**Background**

Small factories and warehouses move pallets between goods-in, production and low racks all day, and they find it hard to staff this work. They need a driverless pallet stacker: a compact forklift that fetches a pallet, carries it and sets it down at height. It works among people on foot.

**Goals**

- Lift 1,400 kg, centred 600 mm from the fork face, to a fork height of 1,600 mm. A full lift takes at most 15 s.
- Travel at 1.2 m/s with that load, and climb short 5% ramps.
- Work 10 hours on one charge from the site's 24 V chargers.
- Find its way without rails or wires in the floor.
- Protect people as ISO 3691-4 asks. It must stop when touched at the front or sides, and staff need a stop control at the front and on both sides.
- Let people see over it: with the forks down, nothing above 1,400 mm may be wider than 300 mm.
- Allow worn tyres to be changed on site with a jack and hand tools.

**Constraints**

- Pallets are 1,200 x 800 mm and are entered from the 800 mm end, which has no boards across the floor. Each has two openings 227.5 mm wide and 100 mm high, on either side of a 145 mm middle block. Lowered forks may be at most 90 mm high.
- Pallets stand side by side with 50 mm between them.
- The truck is at most 1,850 mm long, 1,050 mm wide and 2,300 mm high, and weighs at most 800 kg.
- Floors are dry, dusty concrete indoors.
- Volume is 300 trucks a year.
- The build cost should stay below 18,000 euros. Processes and suppliers are open.

---

**Where 1,400 kg can stand**

A counterbalanced truck is the first idea. The load's moment about the fork face is 1,400 x 600 = 840,000 kg mm. An 800 kg truck would need its own centre 1,050 mm behind that point, yet 1,165 mm forks leave only 685 mm of the permitted length. So wheels must stand under the load.

Legs outside the pallet don't fit the 50 mm gaps in a row. I put a leg under each fork, where it enters the pallet with the fork. The forks are 180 mm wide on centres 375 mm apart, which leaves at least 22.5 mm to the pallet's blocks.

The driven wheel is 1,090 mm ahead of the legs' wheels, and the load's centre is 872 mm behind it. The legs therefore carry 13,734 x 872 / 1,090 = 11.0 kN of the payload. With about 0.6 kN per leg for the truck itself, that is 6.1 kN a leg.

**Legs and forks within 90 mm**

Two 80 mm polyurethane rollers carry each leg, at about 3.1 kN apiece against 4.4 kN allowed. They sit in a bogie that rocks 5.2 degrees either way, so both carry alike over floor joints.

The leg is solid S355 plate, 104 x 50.8 mm. At its root the stress is 6,100 x 884 / 44,700 = 121 MPa. A welded box of the same outside size with 6.35 mm walls would be lighter, but it would reach 191 MPa and have seams where it bends most. The cylinder seat and mast foot are cut in one piece with the leg, so no weld crosses the root.

Above the rollers only 10 mm remains for a fork. A flat fork 180 x 10 mm would see 4.12 million N mm / 3,000 mm³ = 1,370 MPa, which no plate stands. The strength therefore goes beside the leg. Two bars per fork, 19 mm thick and 58 mm deep, run 6 mm clear of the leg, with a folded 6.35 mm channel over them. Sharing equally and without help from the channel, the bars see 193 MPa at the fork face. They pass through the carriage plate unbroken and turn up behind it.

**A mast that people can see over**

A single fixed mast would have to reach the carriage's upper rollers, at 366 + 1,512 = 1,878 mm. That breaks the 1,400 mm sight limit. I use two stages: two rams lift an inner mast by 756 mm, and two leaf chains over its sheaves double that at the carriage.

- **Force:** with about 115 kg of carriage and 90 kg of inner mast, the rams need 2 x 1,515 x 9.81 + 90 x 9.81 = 30.6 kN. I allow 35 kN with friction. Two 38.1 mm rams have 2,280 mm² and give 41 kN at 180 bar.
- **Speed:** 8.3 L/min moves the rams at 61 mm/s and the forks at 121 mm/s.
- **Barrels:** the hoop stress is 18 x 22.2 / 4.76 = 84 MPa.
- **Chains:** each carries 7.4 kN and is rated at 39 kN.
- **Mast rollers:** the load's moment puts 13,734 x 661 / 241 / 2 = 18.8 kN on each, near 20 kN with the carriage. They are sealed 88.2 mm bearings running in 120.65 mm mast channels with 0.7 mm of play. Small side rollers inside their stubs take the side thrust.

**One driven wheel**

Two driven wheels could steer by their speed difference, but they need two motors, gearboxes, brakes and encoders. The cost aim decides for one bought unit that steers 90 degrees either way, between two castors. The castors are sprung, so the driven wheel keeps its load on uneven floor.

- **Traction on the level:** 2,080 kg at 2% rolling resistance needs 408 N, or 47 N m at the 230 mm wheel. The unit gives 115 N m lasting.
- **Traction on a 5% ramp:** this needs 164 N m against 330 N m peak.
- **Steering at rest:** even if the wheel carried the whole truck and its share of the load, 9.4 kN, scrubbing a 70 mm tyre needs about 0.8 x 9,400 x 0.07 / 4 = 132 N m. A 400 W motor, a 50:1 reducer and an 80:18 gear pair give 200 N m.

The unit hangs in a slewing ring of 228 mm outside diameter, which takes the wheel's load and tilting moment.

**Eyes, stops and leads**

Two safety scanners look out at the front corners, and a pressure-sensitive bumper wraps the front and sides of the body. Stop buttons sit on the front and both sides. The navigation lidar stands on a slim column with its base at 2,000 mm, above the raised mast's 1,941 mm. That uses the height limit without blocking the view.

The battery and the pump stand on either side of the traction motor. Leads to the steered motor run in a slack loop. The carriage's cable runs over a pulley beside the chains, on the same radius as they do, and a spring keeps it taut. The lift hoses keep a 100 mm bend radius.

**Processes for 300 a year**

Cast frames and injection-moulded covers need tools that 300 trucks repay slowly.

- **Frame, carriage and forks:** laser- or flame-cut S355, with S235 for skirt and side panels, folded where needed and welded. Most parts are flat, and many serve both sides.
- **Mast:** sawn channel section.
- **Pins, stubs, gears and sheaves:** turned, and the gears then hobbed. The sheaves are 42CrMo4, because the chain plates press hard on the tread.
- **Body covers:** ABS sheet bent hot over a form, which asks for single curves. Only the console, with its raised rim, is vacuum-formed.
- **Bought:** drive unit, steering motor, power pack, castors, bearings, battery, sensors and most controls.

**Building it and getting back in**

The chassis is welded first. Bogies and castors follow, then the drive unit from below. The inner mast, carriage and cylinders are built as one unit and lowered in from above. The controls sit on one plate that can be tested on the bench. Column, battery and covers come last.

For a new drive tyre, the forks are raised and propped, the truck is jacked up and the wheel is steered to -90 degrees. A key reaches the bolts through a plugged hole in the wheel guard, and the wheel drops through the base plate. A worn load roller comes out with its bogie, once the circlip, pin and stop screws are off; a castor is unscrewed from below. With console, front cover and the battery's two brackets off, the battery slides out on two acetal strips.

**Check against the brief**

- **Payload and height:** 1,600 mm is just reached at the fork root, with nothing in hand; under load the chains stretch and the tips sag some millimetres below it, so it is missed. The rams need a longer stroke, by a sag still to be worked out. 1,400 kg is not yet met: the sums above hold for a still load, but they leave out fatigue, and the roller pressure on the mast tracks is too high for S355. A pallet pushed home rests on a flap 26 mm off the plate, so an even load sits at 626 mm and adds about 3% to the leg load.
- **Lift time:** met, 12.5 s of the 15 allowed.
- **Speed and ramp:** 1.5 m/s available against 1.2, met body first. Ramp torque is met; tyre grip is to be tested.
- **10 hours:** to be tested. 24 V x 180 Ah allows an average of 430 W.
- **Navigation:** to be tested. A tall load blocks the lidar's view to the rear.
- **ISO 3691-4:** missed toward the forks; the rest is to be assessed. No scanner looks that way, so the safety controller holds the truck to 0.3 m/s there. Even so slow it can pin someone against a rack, so before release it needs safety-rated detection of people on that side, which works with and without a load. Still to be worked out are where its sensors fit, so that no load blinds them and no pallet strikes them, and how far they must see for the truck to stop in time.
- **Touch and stop controls:** the three stop buttons are in place, met. The bumper guards the front and sides of the body, but nothing senses a touch along the sides of the forks, so there the target is missed. Before release, the detection of people must cover the forks' sides too and stop the truck at a touch or sooner. Stopping distance is to be tested.
- **View:** met, 229 mm at the antennas against 300.
- **Tyres:** access is provided; to be tried.
- **Pallets:** met, forks at 88 mm against 90 and nothing beside the pallet.
- **Size and mass:** size met, 1,648 x 934 x 2,065 mm within 1,850 x 1,050 x 2,300. The mass, about 680 kg going by a sister stacker, is to be weighed.
- **Dust:** the bearings of the large mast rollers, sheaves, slewing ring and load rollers are sealed. The load rollers' sit only 17 mm above the floor, where open ones would take in dust, so they are 6204-2RS; to be tested.
- **Cost:** not costed. The single drive unit, cut plate and sheet covers serve it.

The weak spots are mine. I estimate 220 MPa in the notches at the leg roots and fork heels, and 765 MPa of roller pressure on the mast tracks. S355 starts to yield under a roller at about 1.8 x 355 = 640 MPa, so the tracks need harder steel or the rollers a wider spacing. The fatigue life of the notches, and of the welds where the fork bars pass the carriage plate, must be worked out before release; then all need testing. The lift has little in hand, 35 kN asked against 37 kN lasting. Legs only 375 mm apart make sideways stability with a raised load a matter for a tilt test, and the safety controller, which reads the height encoder, holds speed to 0.3 m/s above 300 mm. The model still lacks the detection of people behind and beside the forks.

design.py (build123d, millimetres) builds the pieces and their assembly, and ends with product, the parts list, where each made piece names the folder of its shop programs. Its other words: bodies: what moves as one, the first standing still; joins: how the copies of a body hold; joints: a tree, each at 0 in the pose drawn; stops: copies that meet at the end of a range; couples: gears, screws, belts and cables; rolls: how it runs on the floor; springs: their two ends; cables: drawn only; order: each copy with the way it comes from, and how far; show: about six seconds of the product at work; along: threaded on before the wire is fixed; carries: the load of its use; yearly: how many are made in a year; spec: the ratings, loads, sizes and flows of such a product; drives: what moves each axis; tools: tool points with their payload; tolerances: datums, sizes and fits that matter, by piece. Part 1 of 4:

FILE: design.py
"""Driverless pallet stacker, 1,400 kg to 1,600 mm. x runs across, y from the front cover toward the fork tips, z up."""
from functools import cache
from math import acos, asin, cos, degrees, pi, radians, sin, tan

from build123d import *


# Stock: sheet by gauge, plate in sixteenths of an inch
GA16, GA14, GA12, GA11 = 1.52, 1.9, 2.66, 3.04
PL3, PL4, PL5, PL6, PL8, PL10, PL12, PL20, PL32 = 4.76, 6.35, 7.94, 9.53, 12.7, 15.88, 19.05, 31.75, 50.8
CLEAR = {3: 3.4, 4: 4.5, 5: 5.5, 6: 6.6, 8: 9, 10: 11, 12: 13.5}  # clearance holes, ISO 273
PITCH = {3: 0.5, 4: 0.7, 5: 0.8, 6: 1, 8: 1.25, 10: 1.5, 12: 1.75, 16: 2}  # ISO 261
TIGHT, SNUG = 0.02, 0.01  # interference: bores of N6 and dowel holes; shafts of k6
CLINCH = {4: (5.4, 7.9), 5: (6.4, 8.7)}  # shank and body of self-clinching nuts
BUSH, SMALL_BUSH, HOSE_BUSH = 20, 16, 28  # holes for bushes, whose bores pass an M12 plug, an M8 plug and the hose's nut
COAT_ROOM = 0.1  # for each powder-coated face in a lap
EDGE_BREAK = 0.3  # off the cut edges that a hand meets, before coating
BUTTON_HOLE, BUTTON_KEY = 22.3, (3.2, 12.95)  # IEC 60947-5-1 panel hole and its key notch

# Body
BODY_X, BODY_R, BODY_BACK, BODY_TOP = 390, 90, 300, 1185
CORNER_X = BODY_X - BODY_R
SEAM_Z, SEAM_GAP = 247, 2
INSIDE_X = BODY_X - PL4
COVER_T, SILVER_T = 4, 3
SILVER_TOP = [(CORNER_X, 1070), (222, 1017), (146, 950)]  # shoulder, from the corner in
SILVER_WAIST = (108, 690)
SILVER_LOW = [(94, 402), (196, 329), (CORNER_X, 273)]  # hip, out to the corner
SILVER_FOOT = {-15: 285, 0: 273, 15: 263, 30: 256, 45: 253, 60: 252, 75: 252, 90: 252, 105: 252}  # lower edge by angle round the corner
BAR_Z, BAR_L, BAR_W, LAMP_Z, LAMP_D, DIFFUSER_T = 640, 336, 28, 885, 40, 6
BADGE_Z, BADGE_L, BADGE_END, BADGE_MID = 320, 266, 40, 58
STRIP_Z, STRIP_H, STRIP_X, STRIP_Y = 214, 16, 272, 228
FRONT_STOP_Z, SIDE_STOP = 1028, (177, 1083)
SOCKET, SOCKET_LEAD, SOCKET_PITCH = (215, 587), (196, 587), 22  # service socket, left side
CHARGER, CHARGER_STUDS = (199, 456), [(170, 438), (170, 474)]  # charging contacts, left side
SOCKET_HOLES = [(SOCKET[0] + 22, SOCKET[1] + s * SOCKET_PITCH / 2) for s in (-1, 1)]
CHARGER_HOLES = [(CHARGER[0] + a, CHARGER[1]) for a in (-55, 55)]
EYE_BLOCK, EYE_THREAD = 25.4, 18
EYE = (INSIDE_X - EYE_BLOCK / 2, 270)
ISOLATOR, ISOLATOR_KNOB, ISOLATOR_PITCH = (125, 995), 32, 48  # battery isolator, right side
ISOLATOR_HOLES = [(ISOLATOR[0], ISOLATOR[1] + s * ISOLATOR_PITCH / 2) for s in (-1, 1)]

# Base, bumper and scanners
BASE_TOP, BASE_X, BASE_Y, BASE_R = 66, 430, -38, 85
CARRIER_H, BUMPER_W, BUMPER_H, BUMPER_Z, BUMPER_TAPER = 40, 32, 44, 46, (18, 130)
BUMPER_FRONT_X, BUMPER_SIDE_Y, BUMPER_LEAD = (-280, -100, 100, 280), 150, (362, 196)  # screws and lead
SLOT_X, SLOT_LOW, SLOT_R, EAVE_Z, HOOD_Z = 78, 82, 4, 121, 158
HOOD_TOP, HOOD_FOOT, HOOD_END = 58, 112, 284  # along the skirt, from the corner
LINER_X, LINER_DEEP, LINER_LAP = (74, 268), 24, 3
SCANNER_IN, SCANNER_H = 21, 82
SCANNER_HOLES = [(1, 1), (41, 1), (1, 41)]

# Console: x across, s up the slope
SLOPE, CONSOLE_Z, CONSOLE_S, CONSOLE_H, CONSOLE_GAP = 33, 1076, 220, 14, 0.6
CONSOLE_WALL, CONSOLE_T = 4.2, 4.05  # the sheet thins from rim to floor
RIM_W, NOTCH_X, NOTCH_S = 17, 76, 105
SCREEN, SCREEN_CUT, BEZEL_T = (-214, 120), (180, 120), 6
SCREEN_HOLES = [(SCREEN[0] + a, SCREEN[1] + b) for a in (-98, 98) for b in (-55, 55)]
BUTTONS = [(x, s) for s in (158, 88) for x in (150, 222, 294)]
CONSOLE_HOLES = [(x, s) for x in (-348, 348) for s in (124, 160)]

# Column and head
COLUMN_X, COLUMN_FRONT, COLUMN_LEG, COLUMN_LAP, COLUMN_BACK = 70.5, 90, 105, 122, 184
COLUMN_COVER_X = COLUMN_X + 2 * COAT_ROOM + GA16
COLUMN_SCREW_Y, COLUMN_SCREW_Z = 113, (1242, 1527, 1812)
ANTENNA, SPEAKER = (148, 1480), (149, 1687)
HEAD_Z, HEAD_X, HEAD_FRONT, HEAD_BACK = 1885, 100, 32, 214
HEAD_LIP, HEAD_KNEE, HEAD_H, HEAD_TOP_X = 30, 46, 115, 83
SPOT_LEAD = (34, 72)
HEAD_HOLES = [(x, y) for x in (-86, 86) for y in (56, 190)]
LIP_HOLES = [(x, 19) for x in (-79, 0, 79)]
LIDAR_Y, LIDAR_PITCH = 130, 46
CAMERA_TILT, CAMERA_HOLES = 20, [(x, 42) for x in (-22, 22)]
SPOT_Y, SPOT_DROP, SPOT_TILT, SPOT_LUG = 54, 26, 35, 32
STIRRUP_X = SPOT_LUG / 2 + COAT_ROOM + GA12
SHELF_Z, SHELF_X, SHELF_Y, GUSSET_X = 1040, 145, 58, 60  # column seat
FOOT_Z = SHELF_Z + PL8
FOOT_HOLES = [(x, y) for x in (-90, 90) for y in (100, 155)]
RISER = (0, 140)  # cable way up the column
COVER_SCREWS, COVER_PINS = [(x, 72) for x in (-125, -48, 48, 125)], [(-200, 18), (200, 18)]

# Legs and forks
FORK_X, FORK_W, FORK_L, FORK_LOW, FORK_SIDE = 187.5, 180, 1165, 88, 45  # 555 over the forks, for EUR pallets
FORK_R, BAR_X, BAR_DEEP, BAR_TAPER, BAR_END, TIP_L, TIP_W, NOSE_H = 8, 58, 58, 420, 22, 130, 150, 36
WINDOW = (76, 156)  # over the bogie; it clears both tyres even where the fork lies on the leg
LEG_Z, LEG_W, LEG_H, LEG_END, LEG_LAP, LEG_ROOT_R, NOSE_Y = 27, 104, PL32, 1128, 60, 25, 1322
ROLLER_D, ROLLER_W, HUB_D, BOGIE_Y, ROLLER_PITCH = 80, 70, 68, 1226, 100
AXLE_D, AXLE_FLAT, ROLLER_BEARING = 20, 7, (20, 47, 14)  # 6204
ROCKER_X, ROCKER_R, SPACER_L, BOGIE_PIN = 36.6, 17, 1.5, 16
ROCK_STOP, ROCK_HOLE = 22, 10  # a screw's tip in a wider hole, above the pin, ends the bogie's swing

# Mast, all heights with the forks down
STROKE, MAST_UP = 756, 65
MAST_Y, MAST_TOP, FINGER_GAP = 220, BODY_TOP - EYE_BLOCK, 26  # the ties stay that far from the body's top edge
CHANNEL_D, CHANNEL_F, CHANNEL_T, STAGE_W = 120.65, 50.8, 15.875, 55
CARRIAGE_X = FORK_X + BAR_X + PL12
INNER_X, INNER_Y, INNER_Z = CARRIAGE_X + STAGE_W, 224, 80
MAST_X = INNER_X + STAGE_W
TIE_X, TIE_BACK, TIE_Z = 323, 348, BODY_TOP - PL10
LOW_TIE_H = 30
LOW_TIE_Z = BODY_TOP - FINGER_GAP - STROKE - LOW_TIE_H
MAST_ROLLER_Z, MAST_ROLLER = (125, 366), (45, 88.2, 28)  # 0.7 of play in its channel
ROLLER_SET = 0.3  # each roller is set toward its loaded flange, so that the play doesn't droop the forks
STUB_D, STUB_SPIGOT, STUB_COLLAR, COLLAR_RIM, STUB_L, SHIM_T = 12, 6, 4, 57, 37.4, 0.5
SIDE_ROLLER, SIDE_CROWN, HOLDER_D, HOLDER_Z = (8, 22, 12), 38.5, 30, 13
BEAM_X, BEAM_BACK, BEAM_TOP = 380, 356, LEG_Z + LEG_H
CROSS_X, CROSS_BACK, CROSS_Z = 106, 365, LEG_Z + (LEG_H - PL20) / 2
CROSS_TOP = CROSS_Z + PL20
WALL_Y = MAST_Y - PL6
CARRIAGE_Y, CARRIAGE_TOP, CHEEK_Y, LUG_Z = 389, 410, 246, 230
HEEL_Y, HEEL_ROOM, TONGUE_L, RIB_WAY = 331, 14, 10, (370, 170)  # heels of the fork bars
FACE_Y = CARRIAGE_Y + PL12
FLAP_Z, FLAP_L, FLAP_TAIL, FLAP_OUT, FLAP_BLOCK_L, FLAP_PITCH = 260, 160, 20, 12, 70, 24
SPRING_DROP, SENSOR_DROP, SENSOR_GAP, SPRING_SEAT, SPRING_D = 35, 62, 1.5, 10, 12
FORK_WAY, HEEL_WAY = (FORK_X - BAR_X - PL12 - 4.1, FORK_LOW - 26), (86, 41)  # cable way along each fork and through the plate
LEAD_TIES, LEAD_TIE_DROP = (150, 400, 650, 900), 14  # holes for cable ties
EYE_Z, EYE_PITCH = 130, 100  # pallet camera
TIP_SCREWS = [(x, 40) for x in (-20, 20)]
TIP_SENSORS = [(0, 88, 0), (-36, 100, 20), (36, 100, -20)]  # place and heading

# Lift cylinders and chains
RAM_X, RAM_Y, RAM_D, RAM_LEAD = 207, 295, 38.1, (0.45, 2)  # rated load and friction ask 35 kN, or 153 of the pack's 180 bar
TOMMY_D, TOMMY_SINK, TOMMY_DROP = 8, 10, 50
SPIGOT_D, SPIGOT_L, FOOT_D, PORT_FACE, PORT_THREAD, RAM_THREAD = 25, 8, 62, 28, 16, 34
BARREL_D, BARREL_T, FOOT_H, PORT_Z, PISTON_H, PISTON_FLAT = 53.975, 4.76, 52, 36, 30, 20.5
BORE_D = BARREL_D - 2 * BARREL_T
PISTON_Z = BEAM_TOP + FOOT_H + 6
GLAND_Z = PISTON_Z + PISTON_H + STROKE
GLAND_THREAD, GLAND_L, GLAND_D, COLLAR_D, SEAL_D, WIPER_MOUTH = 55, 34, 65, 69, 44.45, 41.5
BLEED_FACE, BLEED_Z = 33.9, 17
HEAD_BLOCK, BLOCK_Z, RAM_SOCKET = 50.8, 1058, 12
SHEAVE_Z, SHEAVE_D, CHAIN_X, CHAIN_H = 1106, 88, 165, 15  # the top tie stands 4 above the chains and keeps them on the sheaves
SHEAVE_BEARING, SHEAVE_SHOULDER, SHAFT_D, SHAFT_END = (35, 72, 27), 2, 42, 30  # 3207
CHAIN_R = (SHEAVE_D + CHAIN_H) / 2
PULLEY_X, PULLEY_W, TRAIL_D = 70, 18, 7
TENSIONER, TENSIONER_H, TENSIONER_PITCH = (PULLEY_X, 260), 200, 44
GRIP_AT, GRIP_PITCH = (50, 220), 76
ENCODER_AT, ENCODER_PITCH, WIRE_AT = (-50, 330), 96, (-78, 355)  # 200 of the wire is out with the forks down, 1,712 at full lift
LIMITS = [(-88, LOW_TIE_Z + LOW_TIE_H / 2), (-88, LOW_TIE_Z + STROKE + 10)]

# Drive and steering
STEER_Y, SWING_R, WHEEL_D, WHEEL_W = 136, 130, 230, 70
GEARBOX_TOP, PILOT_D, LAYSHAFT_X, WHEEL_PCD = 274, 146, 66, 76
HELICAL, BEVEL = 50 / 16, 8  # 25:1 in all
MODULE, RING_TEETH, PINION_TEETH, BACKLASH, RING_H, PINION_H = 3, 80, 18, 0.15, 22, 23
PINION_X = MODULE * (RING_TEETH + PINION_TEETH) / 2
SLEW_OD, SLEW_RACE, SLEW_H, SLEW_STEP, INNER_PCD, OUTER_PCD = 228, 186, 28, 4, 166, 208
DECK_Z = GEARBOX_TOP + RING_H + SLEW_STEP + SLEW_H
DECK_TOP = DECK_Z + PL12
LOBE_X, LOBE_BACK, WEB_X, GUARD_HALF = 192, 280, 182, 48
MOTOR_Z, MOTOR_TOP, STEER_PITCH, NOSE_D = 304, 520, 60, 62
STOP_PIN, STOP_HALF = 10, 96
SLEW_DOWEL, MOTOR_DOWELS = 8, [(-38, y) for y in (-16, 16)]  # reamed in one jig, they set the gears' centre distance
GREASE_D, KEY_WAY_D, WHEEL_DROP = 8, 25, (120, 126)  # ways to the ring gear's teeth and to the wheel bolts; room for the wheel to drop out
TERMINAL_Y, TERMINAL_H, LOOP_W, LOOP_H, LOOP_SCREWS = 69, 28, 88, 100, [(x, 14) for x in (-12, 12)]
CASTOR, CASTOR_H, CASTOR_D, CASTOR_TRAIL, CASTOR_PITCH = (281, 118), 150, 100, 34, (80, 60)

# Battery, power pack and controls
BATTERY_X, BATTERY_Y, BATTERY = -228, 120, (244, 174, 620)
BATTERY_Z, BATTERY_FRONT = DECK_TOP + PL6, BATTERY_Y - BATTERY[1] / 2
BATTERY_TOP = BATTERY_Z + BATTERY[2]
SLIDE_W, SLIDE_L, SLIDE_X, SLIDE_PITCH = 31.75, 166, 80, 120
CHOCK_X, CHOCK_REACH, CHOCK_PITCH, CHOCK_RISE = -270, 17, 48, 34
BATTERY_SOCKETS, BATTERY_CAN, SOCKET_H, PLUG_H = {"load": (45, -49), "charge": (-57, -49)}, (100, -5), 14, 26
CLAMP_PITCH, CLAMP_RISE, CLAMP_REACH = 120, 30, 40
PACK_X, PACK_Y, PACK_Z, TIE_PITCH, MANIFOLD_PITCH = 294, WALL_Y - PL5 - 70, 620, 96, 82
HOSE_X, HOSE_Y, HOSE_D, HOSE_R = RAM_X - PORT_FACE - 12, PACK_Y + 61, 13, 100.0  # DN6, EN 853; its least bend radius
HOSE_SLOT_Z = BEAM_TOP + PORT_Z + RAM_Y - (MAST_Y + WALL_Y) / 2  # the hose leaves the tee at 45 deg
PACK_HOLES = [(a, b) for a in (-74, 74) for b in (-22, 22)]
PANEL_Y = WALL_Y - PL4
PANEL_HOLES = [(-84, 642), (194, 642), (194, 862), (364, 884), (364, 970), (-84, 970)]
UNITS = {  # middle and hole pitch on the electrical plate
    "inverter": ((5, 700), (140, 100)), "steering": ((142, 690), (96, 56)), "computer": ((-5, 822), (158, 80)),
    "board": ((145, 792), (102, 82)), "contactor": ((255, 925), (64, 0)), "fuse": ((328, 925), (0, 76)),
    "rail": ((70, 930), (270, 0))}
MODULES = {"safety": (-10, 90, 115), "converter": (66, 54, 105), "radio": (115, 36, 95), "relay": (146, 18, 80), "control fuse": (167, 18, 70),
           "breaker": (186, 18, 70), "precharge": (205, 18, 70)}  # x, width, depth
IO_BOARD, BOARD_T, STANDOFF_H = (110, 90), 1.6, 10
IO_PLUGS = {"supply": (-38, 35), "spot": (-20, 35), "speaker": (-6, 35), "upper buttons": (13, 35), "lower buttons": (34, 35),
            "CAN in": (-47, 0), "CAN out": (-36, -35), "lights": (-14, -35), "left strip": (10, -35), "right strip": (30, -35)}
LIGHT_PLUG = (14, 70)
LIGHT_BOARD, LIGHT_BOARD_Z, LIGHT_GAP = (64, 460), 690, 15
LIGHT_HOLES = [(x, z) for x in (-26, 26) for z in (-218, -73, 73, 218)]
TRAIL_WAY = (110, 361)  # through the bulkhead, under the lower tie
TRAIL_CLAMP, TRAIL_OFF, CLAMP_H = (TRAIL_WAY[0] + 14, 430), 19, 29
SCANNER_WAYS = [(-364, 118), (342, 46)]  # through the drive plate

UP, DOWN, FRONT, BACK, LEFT, RIGHT = (0, 0, 1), (0, 0, -1), (0, -1, 0), (0, 1, 0), (-1, 0, 0), (1, 0, 0)
SIDES = (-1, 1)
ON_BASE = (Align.CENTER, Align.CENTER, Align.MIN)


# ---------------------------------------------------------------- features
def outline(plane, points):
    """A closed sketch through (u, v) or (u, v, corner radius)."""
    if sum(a[0] * b[1] - b[0] * a[1] for a, b in zip(points, points[1:] + points[:1])) < 0:
        points = points[::-1]
    with BuildSketch(plane) as sketch:
        Polygon(*[p[:2] for p in points], align=None)
        for u, v, *r in points:
            if r and r[0]:
                fillet(sketch.vertices().sort_by_distance((u, v, 0))[0], r[0])
    return sketch.sketch


def both_sides(half):
    """An outline's points from those of its right half."""
    return half + [(-u, *rest) for u, *rest in half[::-1]]


def folded(plane, path, t, r):
    """The section of a bent strip: its metal lies left of the path, and r is the inside radius."""
    ways = [(Vector(b) - Vector(a)).normalized() for a, b in zip(path, path[1:])]
    near, far = [], []
    for p, a, b in zip(path, ways[:1] + ways, ways + ways[-1:]):
        turn, across = a.cross(b).Z, Vector(-a.Y - b.Y, a.X + b.X) * (t / (1 + a.dot(b)))
        radii = (0, 0) if abs(turn) < 1e-6 else (r + t, r) if turn > 0 else (r, r + t)
        near.append((*p, radii[0]))
        far.append((p[0] + across.X, p[1] + across.Y, radii[1]))
    return outline(plane, near + far[::-1])


def block(x, y, z, r=0, axis=Axis.Z, mode=Mode.ADD):
    """A box between three pairs of limits, its edges along one axis rounded."""
    box = Solid.make_box(x[1] - x[0], y[1] - y[0], z[1] - z[0], Plane((x[0], y[0], z[0])))
    add(box.fillet(r, box.edges().filter_by(axis)) if r else box, mode=mode)


def boss(d, points, along, length, mode=Mode.ADD):
    """Cylinders that start at the points."""
    add([Solid.make_cylinder(d / 2, length, Plane(p, z_dir=along)) for p in points], mode=mode)


def drill(d, points, along, depth, tip=False):
    boss(d, points, along, depth, Mode.SUBTRACT)
    if tip:
        add([Solid.make_cone(d / 2, 0, 0.3 * d, Plane(Vector(p) + Vector(along) * depth, z_dir=along)) for p in points], mode=Mode.SUBTRACT)


def tap(m, points, along, depth, pitch=None):
    """A blind thread, with its core hole run two pitches further."""
    pitch = pitch or PITCH[m]
    drill(m, points, along, depth)
    drill(round(m - pitch + 0.01, 1), points, along, depth + 2 * pitch, tip=True)


def countersink(m, points, along):
    """Seats for ISO 10642 heads."""
    add([Solid.make_cone(1.12 * m, m / 2, 0.62 * m, Plane(p, z_dir=along)) for p in points], mode=Mode.SUBTRACT)


def turned(profile, mode=Mode.ADD):
    """Revolves (diameter, z) points about z."""
    revolve(outline(Plane.XZ, [(d / 2, *rest) for d, *rest in profile]), Axis.Z, mode=mode)


def round_corner(rows, ruled=False):
    """What a cut square to the sheet sweeps round the right body corner: rows of (angle from the front, low, high)."""
    return Solid.make_loft([Wire.make_polygon([(CORNER_X + r * sin(radians(a)), BODY_R - r * cos(radians(a)), z)
                                               for r, z in ((BODY_R - 15, low), (BODY_R + 15, low), (BODY_R + 15, high), (BODY_R - 15, high))])
                            for a, low, high in rows], ruled)


def corner_sheet(outside, t, rows):
    """A quarter turn of sheet round the right body corner."""
    with BuildPart() as part:
        with Locations((CORNER_X, BODY_R, 0)):
            Cylinder(outside, BODY_TOP, align=ON_BASE)
            Cylinder(outside - t, BODY_TOP, align=ON_BASE, mode=Mode.SUBTRACT)
        block((CORNER_X, BODY_X + 20), (-20, BODY_R), (0, BODY_TOP), mode=Mode.INTERSECT)
        add(round_corner(rows), mode=Mode.INTERSECT)
    return part.part


def slope_z(y):
    """Height of the edges under the console."""
    return CONSOLE_Z - CONSOLE_GAP + y * tan(radians(SLOPE))


def grid(pitch, middle=(0, 0)):
    return sorted({(middle[0] + a * pitch[0] / 2, middle[1] + b * pitch[1] / 2) for a in SIDES for b in SIDES})


def circle(pcd, count, first=0, middle=(0, 0)):
    return [(middle[0] + pcd / 2 * cos(a), middle[1] + pcd / 2 * sin(a)) for a in (radians(first + 360 * k / count) for k in range(count))]


def level(points, z=0):
    return [(x, y, z) for x, y in points]


def facing(points, y=0):
    return [(x, y, z) for x, z in points]


def beside(points, x=0):
    return [(x, y, z) for y, z in points]


def gear_outline(teeth):
    """Involute teeth of 20 degrees, with a tooth on +x."""
    pitch, pressure = MODULE * teeth / 2, radians(20)
    base, tip, root = pitch * cos(pressure), pitch + MODULE, pitch - 1.25 * MODULE
    start = max(base, root + 0.36 * MODULE)

    def half(r):
        return (pi / 2 - BACKLASH / MODULE) / teeth + tan(pressure) - pressure - tan(acos(base / r)) + acos(base / r)

    def polar(r, a):
        return r * cos(a), r * sin(a)

    flank = [(r, half(r)) for r in (start, (start + tip) / 2, tip)]
    toe = min(flank[0][1] + 0.33 * MODULE / root, pi / teeth - 0.1 / root)
    foot = [(root, toe), (root + 0.35 * (start - root), flank[0][1] + 0.25 * (toe - flank[0][1])), flank[0]]
    tooth = [Edge.make_three_point_arc(*[polar(r, side * a) for r, a in arc]) for side in SIDES for arc in (foot, flank)]
    tooth += [Edge.make_three_point_arc(*[polar(tip, k * half(tip)) for k in (-1, 0, 1)]), Edge.make_line(polar(root, toe), polar(root, 2 * pi / teeth - toe))]
    return Face(Wire([edge.rotate(Axis.Z, 360 * k / teeth) for k in range(teeth) for edge in tooth]))


# ---------------------------------------------------------------- covers, console and lights
@cache
def make_front_cover():
    """ABS sheet, bent hot over a form; its top edge follows the console."""
    with BuildPart() as part:
        with BuildSketch(Plane.XZ):
            with Locations((0, SEAM_Z + SEAM_GAP)):
                Rectangle(2 * CORNER_X, slope_z(0) - SEAM_Z - SEAM_GAP, align=(Align.CENTER, Align.MIN))
            with Locations((0, BAR_Z)):
                SlotOverall(BAR_L, BAR_W, rotation=90, mode=Mode.SUBTRACT)
        extrude(amount=-COVER_T)
        drill(LAMP_D, [(0, 0, LAMP_Z)], BACK, COVER_T)
        drill(BUTTON_HOLE, [(0, 0, FRONT_STOP_Z)], BACK, COVER_T)
        corner = corner_sheet(BODY_R, COVER_T, [(a, 0, slope_z(BODY_R * (1 - cos(radians(a))))) for a in SILVER_FOOT])
        add([corner, corner.mirror(Plane.YZ)])
        split(bisect_by=Plane.XY.offset(SEAM_Z + SEAM_GAP))
    return part.part


@cache
def make_right_corner_cover():
    """The silver shield, bonded over the front cover's corner."""
    with BuildPart() as part:
        with BuildSketch(Plane.XZ) as shield:
            with BuildLine():
                ThreePointArc(*SILVER_TOP)
                ThreePointArc(SILVER_TOP[-1], SILVER_WAIST, SILVER_LOW[0])
                ThreePointArc(*SILVER_LOW)
                Line(SILVER_LOW[-1], SILVER_TOP[0])
            make_face()
            fillet(shield.vertices().sort_by(Axis.X)[:2], 45)
        extrude(amount=SILVER_T, dir=FRONT)
        drop = slope_z(0) - SILVER_TOP[0][1]
        add(corner_sheet(BODY_R + SILVER_T, SILVER_T,
                         [(a, low, slope_z(BODY_R * (1 - cos(radians(a)))) - drop * (1 - a / 135)) for a, low in SILVER_FOOT.items()]))
    return part.part


@cache
def make_left_corner_cover():
    with BuildPart() as part:
        add(make_right_corner_cover().mirror(Plane.YZ))
    return part.part


def console_plan(inset, z, soft=0):
    """The console's outline moved in by inset; soft rounds its outer corners further."""
    x, s = BODY_X + 2 - inset, CONSOLE_S - inset
    r, cut = 16 + soft - inset, 0.37 * inset
    return outline(Plane.XY.offset(z), both_sides([(x, 1 + inset, 100 - inset), (x, 184 - cut, r + 4), (350 - cut, s, r + 4),
                                                   (NOTCH_X + inset, s, r), (NOTCH_X + inset, NOTCH_S - inset, 10 + inset)]))


def console_body(wall=0, skirt=0):
    """The console's outside or, with its wall, the form that it is drawn over."""
    top, floor, draft = CONSOLE_H - wall, 0 if wall else CONSOLE_T, tan(radians(5))
    rim, slant = RIM_W - 0.56 * wall, (CONSOLE_H - CONSOLE_WALL) * tan(radians(32))
    with BuildPart() as part:
        loft([console_plan(wall - skirt * draft, -skirt), console_plan(wall + top * draft, top)], ruled=True)
        fillet(part.edges().group_by(Axis.Z)[-1], 7 - wall)
        loft([console_plan(rim, top, 18), console_plan(rim + slant, floor, 18)], ruled=True, mode=Mode.SUBTRACT)
        fillet(part.faces().filter_by(Plane.XY).sort_by(Axis.Z)[-1].inner_wires()[0].edges(), 6 - wall)
        fillet(part.edges().filter_by_position(Axis.Z, floor - 0.01, floor + 0.01), 2 + wall)
    return part.part


@cache
def make_console():
    """Vacuum-formed tray with a raised rim, notched round the column."""
    with BuildPart() as part:
        add(console_body())
        add(console_body(CONSOLE_WALL, 6), mode=Mode.SUBTRACT)
        with BuildSketch():
            with Locations(SCREEN):
                RectangleRounded(*SCREEN_CUT, 4)
            with Locations(*BUTTONS):
                RectangleRounded(*BUTTON_KEY, 1.3, align=(Align.CENTER, Align.MIN))
        extrude(amount=CONSOLE_T, mode=Mode.SUBTRACT)
        drill(BUTTON_HOLE, level(BUTTONS), UP, CONSOLE_T)
        drill(CLEAR[6], level(CONSOLE_HOLES), UP, CONSOLE_T)  # M5, with room for the sheet to grow
        drill(CLEAR[3], level(SCREEN_HOLES), UP, CONSOLE_T)
    return part.part


@cache
def make_light_bar():
    with BuildPart() as part:
        with BuildSketch():
            SlotOverall(BAR_L - 0.3, BAR_W - 0.3, rotation=90)
        extrude(amount=DIFFUSER_T)
    return part.part


@cache
def make_lamp_lens():
    with BuildPart() as part:
        Cylinder(LAMP_D / 2 - 0.15, DIFFUSER_T, align=ON_BASE)
    return part.part


def corner_strip(inside, t, h, short=0):
    """A band round the right body corner, its back at that depth in the skirt, with round ends."""
    x, y = STRIP_X + short, STRIP_Y - short
    with BuildPart() as part:
        path = [(x, inside - t), (BODY_X - inside + t, inside - t), (BODY_X - inside + t, y)]
        extrude(folded(Plane.XY, path, t, BODY_R - inside), h / 2, both=True)
        ends = [*part.edges().filter_by(Axis.Y).group_by(Axis.X)[0], *part.edges().filter_by(Axis.X).group_by(Axis.Y)[-1]]
        fillet(ends, h / 2 - 1)
    return part.part


@cache
def make_corner_light():
    """Opal strip, bent hot; turned over it serves the other side."""
    with BuildPart() as part:
        add(corner_strip(PL3, DIFFUSER_T, STRIP_H - 0.3, 0.15))
    return part.part


@cache
def make_name_plate():
    with BuildPart() as part:
        x, end = BADGE_L / 2, BADGE_END / 2
        with BuildSketch() as face:
            with BuildLine():
                for side in SIDES:
                    ThreePointArc((-x, side * end), (0, side * BADGE_MID / 2), (x, side * end))
                    Line((side * x, -end), (side * x, end))
            make_face()
            fillet(face.vertices(), 8)
        extrude(amount=GA16, dir=UP)
    return part.part


def angle_bracket(t, r, reach, rise, width):
    """Foot along +y on z = 0, back on y = 0; a negative rise hangs the back down from the foot."""
    path = [(0, rise), (0, 0), (reach, 0)] if rise > 0 else [(reach, t), (0, t), (0, rise)]
    extrude(folded(Plane.YZ, path, t, r), width / 2, both=True)


@cache
def make_cover_bracket():
    """Bonded inside the cover and screwed to the column seat"""
    with BuildPart() as part:
        angle_bracket(GA12, 3, COVER_SCREWS[0][1] - COVER_T + 12, -80, 34)
        drill(CLEAR[6] + 0.9, [(0, COVER_SCREWS[0][1] - COVER_T, 0)], UP, GA12)
    return part.part


@cache
def make_cover_hook():
    """Bonded inside the cover; drops over a pin in the drive plate"""
    with BuildPart() as part:
        angle_bracket(GA14, 2, 22, 60, 50)
        with BuildSketch():
            with Locations((0, COVER_PINS[0][1] - COVER_T)):
                SlotOverall(12, CLEAR[6])
        extrude(amount=GA14, mode=Mode.SUBTRACT)
    return part.part


@cache
def make_light_board():
    """Carries the LEDs of the bar and of the round lamp"""
    with BuildPart() as part:
        Box(*LIGHT_BOARD, BOARD_T, align=ON_BASE)
        drill(3.2, level(LIGHT_HOLES), UP, BOARD_T)
    return part.part


@cache
def make_io_board():
    """CAN node that switches the lamps and reads the console"""
    with BuildPart() as part:
        Box(*IO_BOARD, BOARD_T, align=ON_BASE)
        drill(3.2, level(grid(UNITS["board"][1])), UP, BOARD_T)
    return part.part


# ---------------------------------------------------------------- column and head
COLUMN_Z = FOOT_Z + PL6
GRILLE_D, GRILLE = 4.4, [SPEAKER, *circle(17, 6, 30, SPEAKER), *circle(33, 12, 0, SPEAKER)]


@cache
def make_column():
    with BuildPart() as part:
        path = both_sides([(COLUMN_X, COLUMN_LEG), (COLUMN_X, COLUMN_BACK)])
        extrude(folded(Plane.XY.offset(COLUMN_Z), path, GA11, 3), HEAD_Z - COLUMN_Z)
        drill(CLINCH[4][0], [(-COLUMN_X, COLUMN_SCREW_Y, z) for z in COLUMN_SCREW_Z], RIGHT, 2 * COLUMN_X)
        drill(CLEAR[6], beside([ANTENNA], -COLUMN_X), RIGHT, 2 * COLUMN_X)
        drill(GRILLE_D, beside(GRILLE, -COLUMN_X), RIGHT, GA11)
        add([Solid.make_cone(GRILLE_D / 2 + EDGE_BREAK, GRILLE_D / 2, EDGE_BREAK, Plane(p, z_dir=RIGHT)) for p in beside(GRILLE, -COLUMN_X)], mode=Mode.SUBTRACT)
    return part.part


@cache
def make_column_cover():
    low = slope_z(COLUMN_FRONT) - 20
    with BuildPart() as part:
        x = COLUMN_COVER_X
        path = [(-x, COLUMN_LAP), (-x, COLUMN_FRONT), (x, COLUMN_FRONT), (x, COLUMN_LAP)]
        extrude(folded(Plane.XY.offset(low), path, GA16, 12.5), HEAD_Z - 5 - low)
        drill(CLEAR[4], [(-x, COLUMN_SCREW_Y, z) for z in COLUMN_SCREW_Z], RIGHT, 2 * x)
    return part.part


@cache
def make_column_foot():
    """Flange under the console"""
    with BuildPart() as part:
        block((-104, 104), (86, 196), (0, PL6), 6)
        drill(60, level([RISER]), UP, PL6)
        drill(CLEAR[8], level(FOOT_HOLES), UP, PL6)
    return part.part


HEAD_SECTION = [(HEAD_X, HEAD_KNEE), (HEAD_TOP_X, HEAD_H)]


@cache
def make_head_base():
    """Floor, front lip and back wall of the head."""
    with BuildPart() as part:
        path = [(HEAD_FRONT, HEAD_LIP), (HEAD_FRONT, 0), (HEAD_BACK, 0), (HEAD_BACK, HEAD_H)]
        extrude(folded(Plane.YZ, path, GA11, 3), HEAD_X, both=True)
        extrude(outline(Plane.XZ, both_sides([(HEAD_X, 0), *HEAD_SECTION])), -HEAD_BACK, mode=Mode.INTERSECT)
        drill(50, level([RISER]), UP, GA11)
        drill(CLEAR[4], level(HEAD_HOLES), UP, GA11)
        drill(CLEAR[6], [(0, SPOT_Y, 0)], UP, GA11)
        drill(SMALL_BUSH, level([SPOT_LEAD]), UP, GA11)
        drill(CLEAR[4], facing(LIP_HOLES, HEAD_FRONT), BACK, GA11)
    return part.part


@cache
def make_head_hood():
    """Sides and roof, open at the front for the camera, with slanted vents."""
    front, back = HEAD_FRONT + GA11 + 3.5, HEAD_BACK - GA11 - 3.5
    lean = Vector(HEAD_TOP_X - HEAD_X, 0, HEAD_H - HEAD_KNEE).normalized()
    with BuildPart() as part:
        path = both_sides([(HEAD_X - 24, GA11), (HEAD_X, GA11), *HEAD_SECTION])
        extrude(folded(Plane.XZ.offset(-back), path, GA14, 2), back - front)
        extrude(outline(Plane.YZ, [(front, HEAD_KNEE), (front + 14, HEAD_H - 6), (front + 14, HEAD_H), (front, HEAD_H)]),
                HEAD_X, both=True, mode=Mode.SUBTRACT)
        with BuildSketch(Plane((HEAD_X, (front + back) / 2 + 6, HEAD_KNEE), x_dir=BACK, z_dir=Vector(BACK).cross(lean))) as vents:
            with Locations((0, 34)), GridLocations(18, 1, 6, 1):
                SlotOverall(50, 6, rotation=118)
        cuts = extrude(vents.sketch, 4, both=True, mode=Mode.SUBTRACT)
        add(cuts.mirror(Plane.YZ), mode=Mode.SUBTRACT)
        block((14 - HEAD_X, HEAD_X - 14), (front, front + 5), (0, HEAD_LIP), mode=Mode.SUBTRACT)  # passes the camera bracket's nuts
        drill(CLINCH[4][0], level(HEAD_HOLES, GA11), UP, GA14)
        drill(CLEAR[4], level(grid((LIDAR_PITCH, LIDAR_PITCH), (0, LIDAR_Y)), HEAD_H), DOWN, GA14)
        drill(24, [(0, LIDAR_Y, HEAD_H)], DOWN, GA14)
    return part.part


CAMERA_SEAT = Pos(0, HEAD_FRONT + GA11, HEAD_LIP + 8) * Rot(CAMERA_TILT, 0, 0)


@cache
def make_camera_bracket():
    """Screwed behind the head's lip; its tongue tips the camera toward the floor"""
    y, z = HEAD_FRONT + GA11, HEAD_LIP + 8
    with BuildPart() as part:
        path = [(y + 62 * cos(radians(CAMERA_TILT)), z + 62 * sin(radians(CAMERA_TILT))), (y, z), (y, 8)]
        extrude(folded(Plane.YZ, path, GA12, 3), 90, both=True)
        for x in ((-90, -38), (38, 90)):
            block(x, (y, y + 70), (HEAD_LIP - 1, HEAD_H), mode=Mode.SUBTRACT)
        drill(CLINCH[4][0], facing(LIP_HOLES, y), BACK, GA12)
        with Locations(CAMERA_SEAT):
            drill(CLEAR[4], level(CAMERA_HOLES), DOWN, GA12)
    return part.part


@cache
def make_spot_bracket():
    """A stirrup that the pivot bolt draws shut on the spot's lug."""
    x = STIRRUP_X
    with BuildPart() as part:
        extrude(folded(Plane.XZ, both_sides([(x, -SPOT_DROP - 10), (x, 0)]), GA12, 3), 12, both=True)
        fillet(part.edges().filter_by(Axis.X).group_by(Axis.Z)[0], 9)
        drill(CLEAR[6], [(-x, 0, -SPOT_DROP)], RIGHT, 2 * x)
        drill(CLEAR[6], [(0, 0, 0)], DOWN, GA12)
    return part.part


# ---------------------------------------------------------------- chassis weldment
def ramp_z(along):
    """Top of the scanner hood, by distance from the body's corner."""
    return min(HOOD_Z, EAVE_Z + (HOOD_Z - EAVE_Z) * (HOOD_FOOT - along) / (HOOD_FOOT - HOOD_TOP) + 0.4)


@cache
def make_skirt():
    """Wraps the wheel space; the scanners look along its slots."""
    with BuildPart() as part:
        path = [(-BODY_X, BODY_BACK), (-BODY_X, 0), (BODY_X, 0), (BODY_X, BODY_BACK)]
        extrude(folded(Plane.XY.offset(BASE_TOP), path, PL3, BODY_R - PL3), SEAM_Z - BASE_TOP)
        split(bisect_by=Plane.YZ)

        def slot(end):
            return [(BODY_R, SLOT_LOW), (end, SLOT_LOW, SLOT_R), (end, EAVE_Z), (HOOD_FOOT + 0.6, EAVE_Z), (BODY_R, ramp_z(BODY_R))]

        extrude(outline(Plane.XZ, [(BODY_X - a, *rest) for a, *rest in slot(BODY_X - SLOT_X)]), -PL3, mode=Mode.SUBTRACT)
        extrude(outline(Plane.YZ.offset(BODY_X), slot(HOOD_END + 1)), -PL3, mode=Mode.SUBTRACT)
        crest = degrees(asin((BODY_R - HOOD_TOP - 0.6) / BODY_R))
        rows = [(a, SLOT_LOW, ramp_z(BODY_R * (1 - sin(radians(a))))) for a in (0, crest / 2)] + [(crest, SLOT_LOW, HOOD_Z)]
        rows += [(45, SLOT_LOW, HOOD_Z)] + [(90 - a, low, high) for a, low, high in rows[::-1]]
        add(round_corner(rows, ruled=True), mode=Mode.SUBTRACT)
        add(round_corner([(a, 0, SLOT_LOW + 10) for a in (18, 45, 72)], ruled=True), mode=Mode.SUBTRACT)
        add(corner_strip(PL3 + 2, PL3 + 4, STRIP_H).moved(Pos(0, 0, STRIP_Z)), mode=Mode.SUBTRACT)
        mirror(about=Plane.YZ)
    return part.part


@cache
def make_scanner_hood():
    """Roof over a scanner, running out into eaves along front and side; x and y start at the body's corner."""
    drop, room = EAVE_Z - HOOD_Z, HOOD_TOP - 4
    half = [(12, -30, 12), (HOOD_TOP - 8, -21), (HOOD_FOOT + 8, -14), (HOOD_END, -2), (HOOD_END, 12), (HOOD_FOOT + 20, 12), (HOOD_FOOT + 8, 20), (room, 20)]
    with BuildPart() as part:
        path = [(HOOD_END, drop), (HOOD_FOOT, drop), (HOOD_TOP, 0), (-30, 0)]
        extrude(folded(Plane.XZ.offset(30), path, GA12, 3), -30 - room)
        extrude(folded(Plane.YZ.offset(-30), path, GA12, 3), 30 + room)
        plan = half + [(room, room, 10)] + [(b, a, *r) for a, b, *r in half[::-1]]
        extrude(outline(Plane.XY, plan), 2 * drop, mode=Mode.INTERSECT)
        drill(CLEAR[4], level(SCANNER_HOLES), DOWN, GA12)
    return part.part


@cache
def make_slot_liner():
    """Closes a scanner's slot against the wheel space."""
    back, low, high = PL3 + LINER_DEEP, SLOT_LOW - LINER_LAP, EAVE_Z + LINER_LAP
    with BuildPart() as part:
        extrude(folded(Plane.YZ, [(PL3, low), (back, low), (back, high), (PL3, high)], GA14, 2), LINER_X[1] - LINER_X[0])
    return part.part


def side_panel():
    knee = (BODY_TOP - slope_z(0)) / tan(radians(SLOPE))
    y = BODY_R + SEAM_GAP
    extrude(outline(Plane.YZ, [(y, SEAM_Z), (BODY_BACK, SEAM_Z), (BODY_BACK, BODY_TOP), (knee, BODY_TOP), (y, slope_z(y))]), PL4)
    drill(BUTTON_HOLE, beside([SIDE_STOP]), RIGHT, PL4)


@cache
def make_right_side_panel():
    with BuildPart() as part:
        side_panel()
        drill(ISOLATOR_KNOB + 1, beside([ISOLATOR]), RIGHT, PL4)
        drill(CLEAR[5], beside(ISOLATOR_HOLES), RIGHT, PL4)
    return part.part


@cache
def make_left_side_panel():
    with BuildPart() as part:
        side_panel()
        drill(14, beside([SOCKET_LEAD, *CHARGER_STUDS]), RIGHT, PL4)
        drill(4, beside(SOCKET_HOLES + CHARGER_HOLES), RIGHT, PL4)
    return part.part


@cache
def make_base_plate():
    """With the truck jacked up and the drive steered to -90 deg, the wheel drops out through its opening"""
    with BuildPart() as part:
        half = [(BASE_X, BASE_Y, BASE_R), (BASE_X, BODY_BACK), (BEAM_X, BODY_BACK), (BEAM_X, MAST_Y)]
        extrude(outline(Plane.XY, both_sides(half)), PL4)
        drill(2 * SWING_R, [(0, STEER_Y, 0)], UP, PL4)
        block((-WHEEL_DROP[0], WHEEL_DROP[0]), (WHEEL_DROP[1], WALL_Y), (0, PL4), 4, mode=Mode.SUBTRACT)
        drill(178, [(s * CASTOR[0], CASTOR[1], 0) for s in SIDES], UP, PL4)
        drill(SMALL_BUSH, level([BUMPER_LEAD]), UP, PL4)
    return part.part


BUMPER_SCREWS = ([((x, BASE_Y, BUMPER_Z), FRONT) for x in BUMPER_FRONT_X]
                 + [((s * BASE_X, BUMPER_SIDE_Y, BUMPER_Z), (s, 0, 0)) for s in SIDES])


def round_base(out):
    return [(-BASE_X - out, BODY_BACK), (-BASE_X - out, BASE_Y - out), (BASE_X + out, BASE_Y - out), (BASE_X + out, BODY_BACK)]


@cache
def make_bumper_carrier():
    with BuildPart() as part:
        extrude(folded(Plane.XY.offset(BASE_TOP), round_base(PL3), PL3, BASE_R), -CARRIER_H)
        for point, way in BUMPER_SCREWS:
            drill(CLEAR[6], [point], way, PL3)
        drill(SMALL_BUSH, [(BASE_X, BUMPER_LEAD[1], BUMPER_Z)], RIGHT, PL3)
    return part.part


@cache
def make_top_plate():
    with BuildPart() as part:
        extrude(outline(Plane.XY, both_sides([(NOTCH_X, COLUMN_BACK + 4, 4), (NOTCH_X, 170), (INSIDE_X, 170), (INSIDE_X, MAST_Y)])), PL8)
    return part.part


@cache
def make_eye_block():
    """Caps an outer channel, ties it to the side panel and takes the whole thread of a lifting eye"""
    with BuildPart() as part:
        Box(EYE_BLOCK, BODY_BACK - MAST_Y, EYE_BLOCK)
        drill(12, [(0, EYE[1] - (BODY_BACK + MAST_Y) / 2, EYE_BLOCK / 2)], DOWN, EYE_BLOCK)
    return part.part


CLAMP_HOLES = grid((CLAMP_PITCH, 0), (BATTERY_X, BATTERY_TOP + CLAMP_RISE))


@cache
def make_bulkhead():
    """Back wall of the body and tie of the outer mast"""
    with BuildPart() as part:
        half = [(LOBE_X + 0.2, DECK_TOP), (LOBE_X + 0.2, DECK_Z), (CROSS_X, DECK_Z), (CROSS_X, BASE_TOP), (BODY_X - 16, BASE_TOP),
                (BODY_X - 16, SEAM_Z), (INSIDE_X, SEAM_Z), (INSIDE_X, BODY_TOP - PL8)]
        extrude(outline(Plane.XZ, both_sides(half)), PL6)
        with BuildSketch(Plane.XZ):
            with Locations((HOSE_X, HOSE_SLOT_Z + 5)):
                SlotOverall(80, HOSE_BUSH, rotation=90)
        extrude(amount=PL6, mode=Mode.SUBTRACT)
        drill(BUSH, facing([TRAIL_WAY]), FRONT, PL6)
        drill(5, facing([TRAIL_CLAMP]), FRONT, PL6)
        drill(12, facing(LIMITS), FRONT, PL6)
        drill(8, facing([(PACK_X + a, PACK_Z + b) for a, b in PACK_HOLES]), FRONT, PL6)
        drill(6, facing(PANEL_HOLES + CLAMP_HOLES), FRONT, PL6)
    return part.part


SLEW_BOLTS = circle(OUTER_PCD, 6, 30, (0, STEER_Y))
STEER_BOLTS = grid((STEER_PITCH, STEER_PITCH), (PINION_X, STEER_Y))
SLEW_PINS = circle(OUTER_PCD, 2, 60, (0, STEER_Y))
MOTOR_PINS = [(PINION_X + x, STEER_Y + y) for x, y in MOTOR_DOWELS]
GREASE_WAY = circle(MODULE * RING_TEETH, 1, -60, (0, STEER_Y))
TENSIONER_HOLES = grid((TENSIONER_PITCH, 0), TENSIONER)
SLIDE_HOLES = grid((2 * SLIDE_X, SLIDE_PITCH), (BATTERY_X, BATTERY_Y))
CHOCK_HOLES = grid((CHOCK_PITCH, 0), (CHOCK_X, BATTERY_FRONT - CHOCK_REACH))


@cache
def make_drive_plate():
    """Carries the slewing ring, the battery and the fixed ends of the chains"""
    with BuildPart() as part:
        half = [(INSIDE_X, PL4, BODY_R - PL4), (INSIDE_X, WALL_Y), (LOBE_X, WALL_Y), (LOBE_X, LOBE_BACK - 20), (LOBE_X - 72, LOBE_BACK)]
        extrude(outline(Plane.XY, both_sides(half)), PL12)
        drill(PILOT_D + 4, [(0, STEER_Y, 0)], UP, PL12)
        with BuildSketch(Plane.XZ.offset(-STEER_Y).rotated((0, 0, -90 - STOP_HALF))):  # the steering's stop pin runs in this sector
            Rectangle(INNER_PCD / 2 + 7, PL12, align=(Align.MIN, Align.MIN))
        revolve(axis=Axis((0, STEER_Y, 0), UP), revolution_arc=2 * STOP_HALF, mode=Mode.SUBTRACT)
        drill(NOSE_D + 0.3, [(PINION_X, STEER_Y, 0)], UP, PL12)
        drill(BUSH, level(SCANNER_WAYS), UP, PL12)
        drill(HOSE_BUSH, [(HOSE_X, HOSE_Y, 0)], UP, PL12)
        drill(GREASE_D, level(GREASE_WAY), UP, PL12)
        drill(CLEAR[10], level(SLEW_BOLTS), UP, PL12)
        drill(CLEAR[12], [(s * CHAIN_X, RAM_Y - CHAIN_R, 0) for s in SIDES], UP, PL12)
        drill(6, level(STEER_BOLTS + CHOCK_HOLES), UP, PL12)
        drill(SLEW_DOWEL - TIGHT, level(SLEW_PINS), UP, PL12)
        drill(6 - TIGHT, level(COVER_PINS + MOTOR_PINS), UP, PL12)
        drill(5, level(TENSIONER_HOLES + SLIDE_HOLES), UP, PL12)
    return part.part


@cache
def make_drive_web():
    """Stands between the drive wheel and a castor"""
    with BuildPart() as part:
        points = [(WALL_Y, BASE_TOP), (WALL_Y, DECK_Z), (PL4, DECK_Z), (PL4, SEAM_Z), (PL3, SEAM_Z),
                  (PL3, EAVE_Z + 8), (32, EAVE_Z + 8, 4), (32, BASE_TOP)]
        extrude(outline(Plane.YZ, points), PL5 / 2, both=True)
    return part.part


@cache
def make_castor_plate():
    with BuildPart() as part:
        extrude(outline(Plane.XY, [(WEB_X + PL5, 66), (340, 66, 14), (340, WALL_Y), (WEB_X + PL5, WALL_Y)]), PL10 / 2, both=True)
        drill(8, level(grid(CASTOR_PITCH, CASTOR), -PL10 / 2), UP, PL10)
    return part.part


GUARD_R, KEY_WAY_Z = SWING_R + 3, WHEEL_D / 2 + WHEEL_PCD / 2 - CROSS_TOP


@cache
def make_wheel_guard():
    """Closes the drive's swing toward the mast; with the forks up, a straight key reaches each wheel bolt through its plugged hole"""
    with BuildPart() as part:
        with BuildSketch(Plane.XZ):
            with Locations((GUARD_R, 0)):
                Rectangle(PL3, DECK_Z - CROSS_TOP, align=(Align.MIN, Align.MIN))
        revolve(axis=Axis.Z, revolution_arc=2 * GUARD_HALF)
        drill(KEY_WAY_D, [(0, 0, KEY_WAY_Z)], (cos(radians(GUARD_HALF)), sin(radians(GUARD_HALF)), 0), 2 * SWING_R)
    return part.part


@cache
def make_cross_beam():
    """Ties the legs' roots; it is thinner than they are, which leaves a ledge for a fillet above and below"""
    with BuildPart() as part:
        extrude(outline(Plane.XY, both_sides([(CROSS_X, MAST_Y), (CROSS_X, HEEL_Y - HEEL_ROOM - 8), (CROSS_X - 16, CROSS_BACK)])), PL20)
        drill(2 * SWING_R, [(0, STEER_Y, 0)], UP, PL20)
        tap(5, level([WIRE_AT], PL20), DOWN, 12)
    return part.part


@cache
def make_right_leg():
    """Leg, cylinder seat and mast foot are one plate, so no weld crosses the leg where it bends most. The forks' heels sink into the round notches at its root"""
    near, far, root = FORK_X - LEG_W / 2, FORK_X + LEG_W / 2, HEEL_Y - HEEL_ROOM
    notch, lap = far + 2 * LEG_ROOT_R + 2, LEG_END - LEG_LAP
    with BuildPart() as part:
        extrude(outline(Plane.XY, [
            (CROSS_X, MAST_Y), (BEAM_X, MAST_Y), (BEAM_X, BEAM_BACK, 10), (notch, BEAM_BACK), (notch, root, LEG_ROOT_R), (far, root, LEG_ROOT_R),
            (far, lap), (far - PL5, lap), (far - PL5, LEG_END), (near + PL5, LEG_END), (near + PL5, lap), (near, lap), (near, root, LEG_ROOT_R), (CROSS_X, root)]), LEG_H)
        drill(CLEAR[12], [(RAM_X, RAM_Y, 0)], UP, LEG_H)
        countersink(12, [(RAM_X, RAM_Y, 0)], UP)
        drill(SPIGOT_D, [(RAM_X, RAM_Y, LEG_H)], DOWN, SPIGOT_L + 1, tip=True)
    return part.part


@cache
def make_left_leg():
    with BuildPart() as part:
        add(make_right_leg().mirror(Plane.YZ))
    return part.part

@cache
def make_roller_cheek():
    """Laps the leg's end and carries the bogie's pin."""
    start, top, low = LEG_END - LEG_LAP, LEG_Z + LEG_H, 17
    with BuildPart() as part:
        points = [(start, LEG_Z), (LEG_END, LEG_Z), (LEG_END + 30, low, 20), (NOSE_Y - 24, low, 20), (NOSE_Y, LEG_Z), (NOSE_Y, top), (start, top)]
        extrude(outline(Plane.YZ, points), PL5 / 2, both=True)
        drill(BOGIE_PIN, [(-PL5 / 2, BOGIE_Y, ROLLER_D / 2)], RIGHT, PL5)
        drill(6, [(-PL5 / 2, BOGIE_Y, ROLLER_D / 2 + ROCK_STOP)], RIGHT, PL5)
    return part.part


@cache
def make_leg_nose():
    with BuildPart() as part:
        turned([(LEG_W - 28, 0), (LEG_W, 0), (LEG_W, PL32), (LEG_W - 28, PL32)])
        split(bisect_by=Plane.XZ, keep=Keep.BOTTOM)
    return part.part


def channel(length):
    """Mast section along z: its back on y = 0, open toward +y."""
    x = CHANNEL_D / 2
    extrude(outline(Plane.XY, both_sides([(x, 0), (x, CHANNEL_F), (x - CHANNEL_T, CHANNEL_F), (x - CHANNEL_T, CHANNEL_T)])), length)


OUTER_MID, INNER_MID = MAST_Y + CHANNEL_D / 2, INNER_Y + CHANNEL_D / 2


@cache
def make_outer_channel():
    with BuildPart() as part:
        channel(MAST_TOP - BEAM_TOP)
    return part.part


@cache
def make_column_seat():
    with BuildPart() as part:
        extrude(outline(Plane.XY, both_sides([(SHELF_X, SHELF_Y, 8), (SHELF_X, WALL_Y)])), PL8)
        drill(60, level([RISER]), UP, PL8)
        drill(8, level(FOOT_HOLES), UP, PL8)
        drill(6, level(COVER_SCREWS), UP, PL8)
    return part.part


@cache
def make_seat_gusset():
    with BuildPart() as part:
        extrude(outline(Plane.YZ, [(-10, 0), (-120, 0), (-120, -10), (-10, -52), (0, -52), (0, -10)]), PL5 / 2, both=True)
    return part.part


@cache
def make_console_lug():
    x = CONSOLE_HOLES[-1][0]
    with BuildPart() as part:
        extrude(outline(Plane.XY, [(x - 14, 112, 6), (INSIDE_X, 112), (INSIDE_X, 172), (x - 14, 172, 6)]), PL4 / 2, both=True)
        drill(5, level(CONSOLE_HOLES[2:], -PL4 / 2), UP, PL4)
    return part.part


SLIDE_SINK = 1  # screw heads lie that far under the battery


@cache
def make_battery_slide():
    """The battery slides in and out level on two of these"""
    holes = level(grid((0, SLIDE_PITCH)), PL6)
    with BuildPart() as part:
        Box(SLIDE_W, SLIDE_L, PL6, align=ON_BASE)
        drill(CLEAR[5], holes, DOWN, PL6)
        add([Solid.make_cone(5.6 + SLIDE_SINK, 2.5, 3.1 + SLIDE_SINK, Plane(p, z_dir=DOWN)) for p in holes], mode=Mode.SUBTRACT)
    return part.part


@cache
def make_battery_chock():
    """Screwed to the drive plate and to the battery's foot; it comes off to let the battery out"""
    with BuildPart() as part:
        angle_bracket(GA11, 3, CHOCK_REACH + 8, CHOCK_RISE + 12, CHOCK_PITCH + 22)
        drill(CLEAR[6] + 0.9, level(grid((CHOCK_PITCH, 0), (0, CHOCK_REACH))), UP, GA11)
        drill(CLEAR[6] + 0.9, [(0, 0, CHOCK_RISE)], BACK, GA11)
    return part.part


@cache
def make_loop_bracket():
    """On the traction motor's terminal block; the leads are tied to it, so that the slack loop flexes and not the lugs"""
    with BuildPart() as part:
        extrude(outline(Plane.XY, both_sides([(22, 2, 4), (22, 50), (LOOP_W / 2, 76, 6), (LOOP_W / 2, LOOP_H, 6)])), GA12)
        drill(CLEAR[4], level(LOOP_SCREWS), UP, GA12)
        drill(5, [(x, LOOP_H - 10, 0) for x in range(-35, 36, 14)], UP, GA12)
    return part.part


@cache
def make_battery_clamp():
    with BuildPart() as part:
        angle_bracket(GA11, 3, CLAMP_REACH + 14, CLAMP_RISE + 14, CLAMP_PITCH + 40)
        drill(CLEAR[6] + 0.9, facing(grid((CLAMP_PITCH, 0), (0, CLAMP_RISE))), BACK, GA11)
        drill(CLEAR[6] + 0.9, level(grid((CLAMP_PITCH / 2, 0), (0, CLAMP_REACH))), UP, GA11)
    return part.part


@cache
def make_pack_plate():
    """Holds the power pack by its manifold"""
    with BuildPart() as part:
        block((-86, 86), (-36, 36), (0, PL5), 6)
        drill(CLEAR[8], level(PACK_HOLES + grid((MANIFOLD_PITCH, 0))), UP, PL5)
        countersink(8, level(grid((MANIFOLD_PITCH, 0))), UP)
    return part.part


def unit_holes(*names):
    return [hole for name in names for hole in grid(UNITS[name][1], UNITS[name][0])]


@cache
def make_electrical_plate():
    """Carries the controls and spreads their heat into the bulkhead"""
    with BuildPart() as part:
        extrude(outline(Plane.XY, [(-96, 632, 6), (206, 632, 6), (206, 872, 6), (376, 872, 6), (376, 982, 6), (-96, 982, 6)]), PL4)
        drill(CLEAR[6], level(PANEL_HOLES), UP, PL4)
        drill(4, level(unit_holes("inverter", "steering", "computer", "contactor", "fuse", "rail")), UP, PL4)
        drill(3, level(unit_holes("board")), UP, PL4)
    return part.part


# ---------------------------------------------------------------- load rollers
@cache
def make_roller_hub():
    """Seats two bearings inside the tyre"""
    _, seat, width = ROLLER_BEARING
    z = ROLLER_W / 2
    half = [(40, z - width), (seat - TIGHT, z - width), (seat - TIGHT, z - 0.5), (seat + 1, z), (HUB_D, z)]
    with BuildPart() as part:
        turned(half + [(d, -v) for d, v in half[::-1]])
    return part.part


@cache
def make_roller_tyre():
    """Polyurethane, cast and bonded onto the hub."""
    z = ROLLER_W / 2
    with BuildPart() as part:
        turned([(HUB_D, -z), (ROLLER_D, -z, 3), (ROLLER_D, z, 3), (HUB_D, z)])
    return part.part


AXLE_END = ROCKER_X + PL4


@cache
def make_roller_axle():
    """Its flats keep it from turning in the rockers, and their shoulders space them"""
    d = AXLE_D - 0.02
    with BuildPart() as part:
        turned([(0, -AXLE_END), (d - 2, -AXLE_END), (d, 1 - AXLE_END), (d, AXLE_END - 1), (d - 2, AXLE_END), (0, AXLE_END)])
        for z in ((-AXLE_END, -ROCKER_X), (ROCKER_X, AXLE_END)):
            block((-AXLE_D, AXLE_D), (-AXLE_D, -AXLE_FLAT), z, mode=Mode.SUBTRACT)
    return part.part


@cache
def make_rocker():
    """Side plate of the bogie, which rocks on its middle pin so that both rollers carry alike"""
    x, top = ROLLER_PITCH / 2 + ROCKER_R, ROCK_STOP + 12
    with BuildPart() as part:
        extrude(outline(Plane.XY, both_sides([(x, -ROCKER_R, ROCKER_R - 2), (x, ROCKER_R, ROCKER_R - 2), (ROLLER_PITCH / 2 - 12, ROCKER_R, 10), (10, top, 10)])), PL4 / 2, both=True)
        with BuildSketch():
            with GridLocations(ROLLER_PITCH, 1, 2, 1):
                Circle(AXLE_D / 2 + 0.12)
            with Locations((0, -AXLE_FLAT - 0.15)):
                Rectangle(2 * x, AXLE_D, align=(Align.CENTER, Align.MAX), mode=Mode.SUBTRACT)
        extrude(amount=PL4, both=True, mode=Mode.SUBTRACT)
        drill(BOGIE_PIN, [(0, 0, -PL4 / 2)], UP, PL4)
        drill(ROCK_HOLE, [(0, ROCK_STOP, -PL4 / 2)], UP, PL4)
    return part.part


PIN_GROOVE, ROCK = LEG_W + 0.5, degrees(2 * asin((ROCK_HOLE - 6) / 4 / ROCK_STOP))


@cache
def make_bogie_pin():
    """Headed, greased and kept by a DIN 471 ring"""
    d, z = BOGIE_PIN - 0.06, PIN_GROOVE
    with BuildPart() as part:
        turned([(0, -3), (21, -3), (21, 0), (d, 0), (d, z), (15.2, z), (15.2, z + 1.1), (d, z + 1.1), (d, z + 2.5), (d - 1.4, z + 3.2), (0, z + 3.2)])
    return part.part


SLEEVE_D, SLEEVE_RIM, SLEEVE_NECK = 27, 38.5, 3


@cache
def make_roller_sleeve():
    """Between the inner rings; its belly keeps it centred in the hub until the axle is in"""
    bore, length = AXLE_D + 0.5, ROLLER_W - 2 * ROLLER_BEARING[2]
    with BuildPart() as part:
        turned([(bore, 0), (SLEEVE_D, 0), (SLEEVE_D, SLEEVE_NECK), (SLEEVE_RIM, SLEEVE_NECK), (SLEEVE_RIM, length - SLEEVE_NECK),
                (SLEEVE_D, length - SLEEVE_NECK), (SLEEVE_D, length), (bore, length)])
    return part.part


# ---------------------------------------------------------------- inner mast and carriage
def roller_seats(middle):
    """The lower and the upper roller in a channel with that middle."""
    return [(middle + s * ROLLER_SET, z) for s, z in zip(SIDES, MAST_ROLLER_Z)]
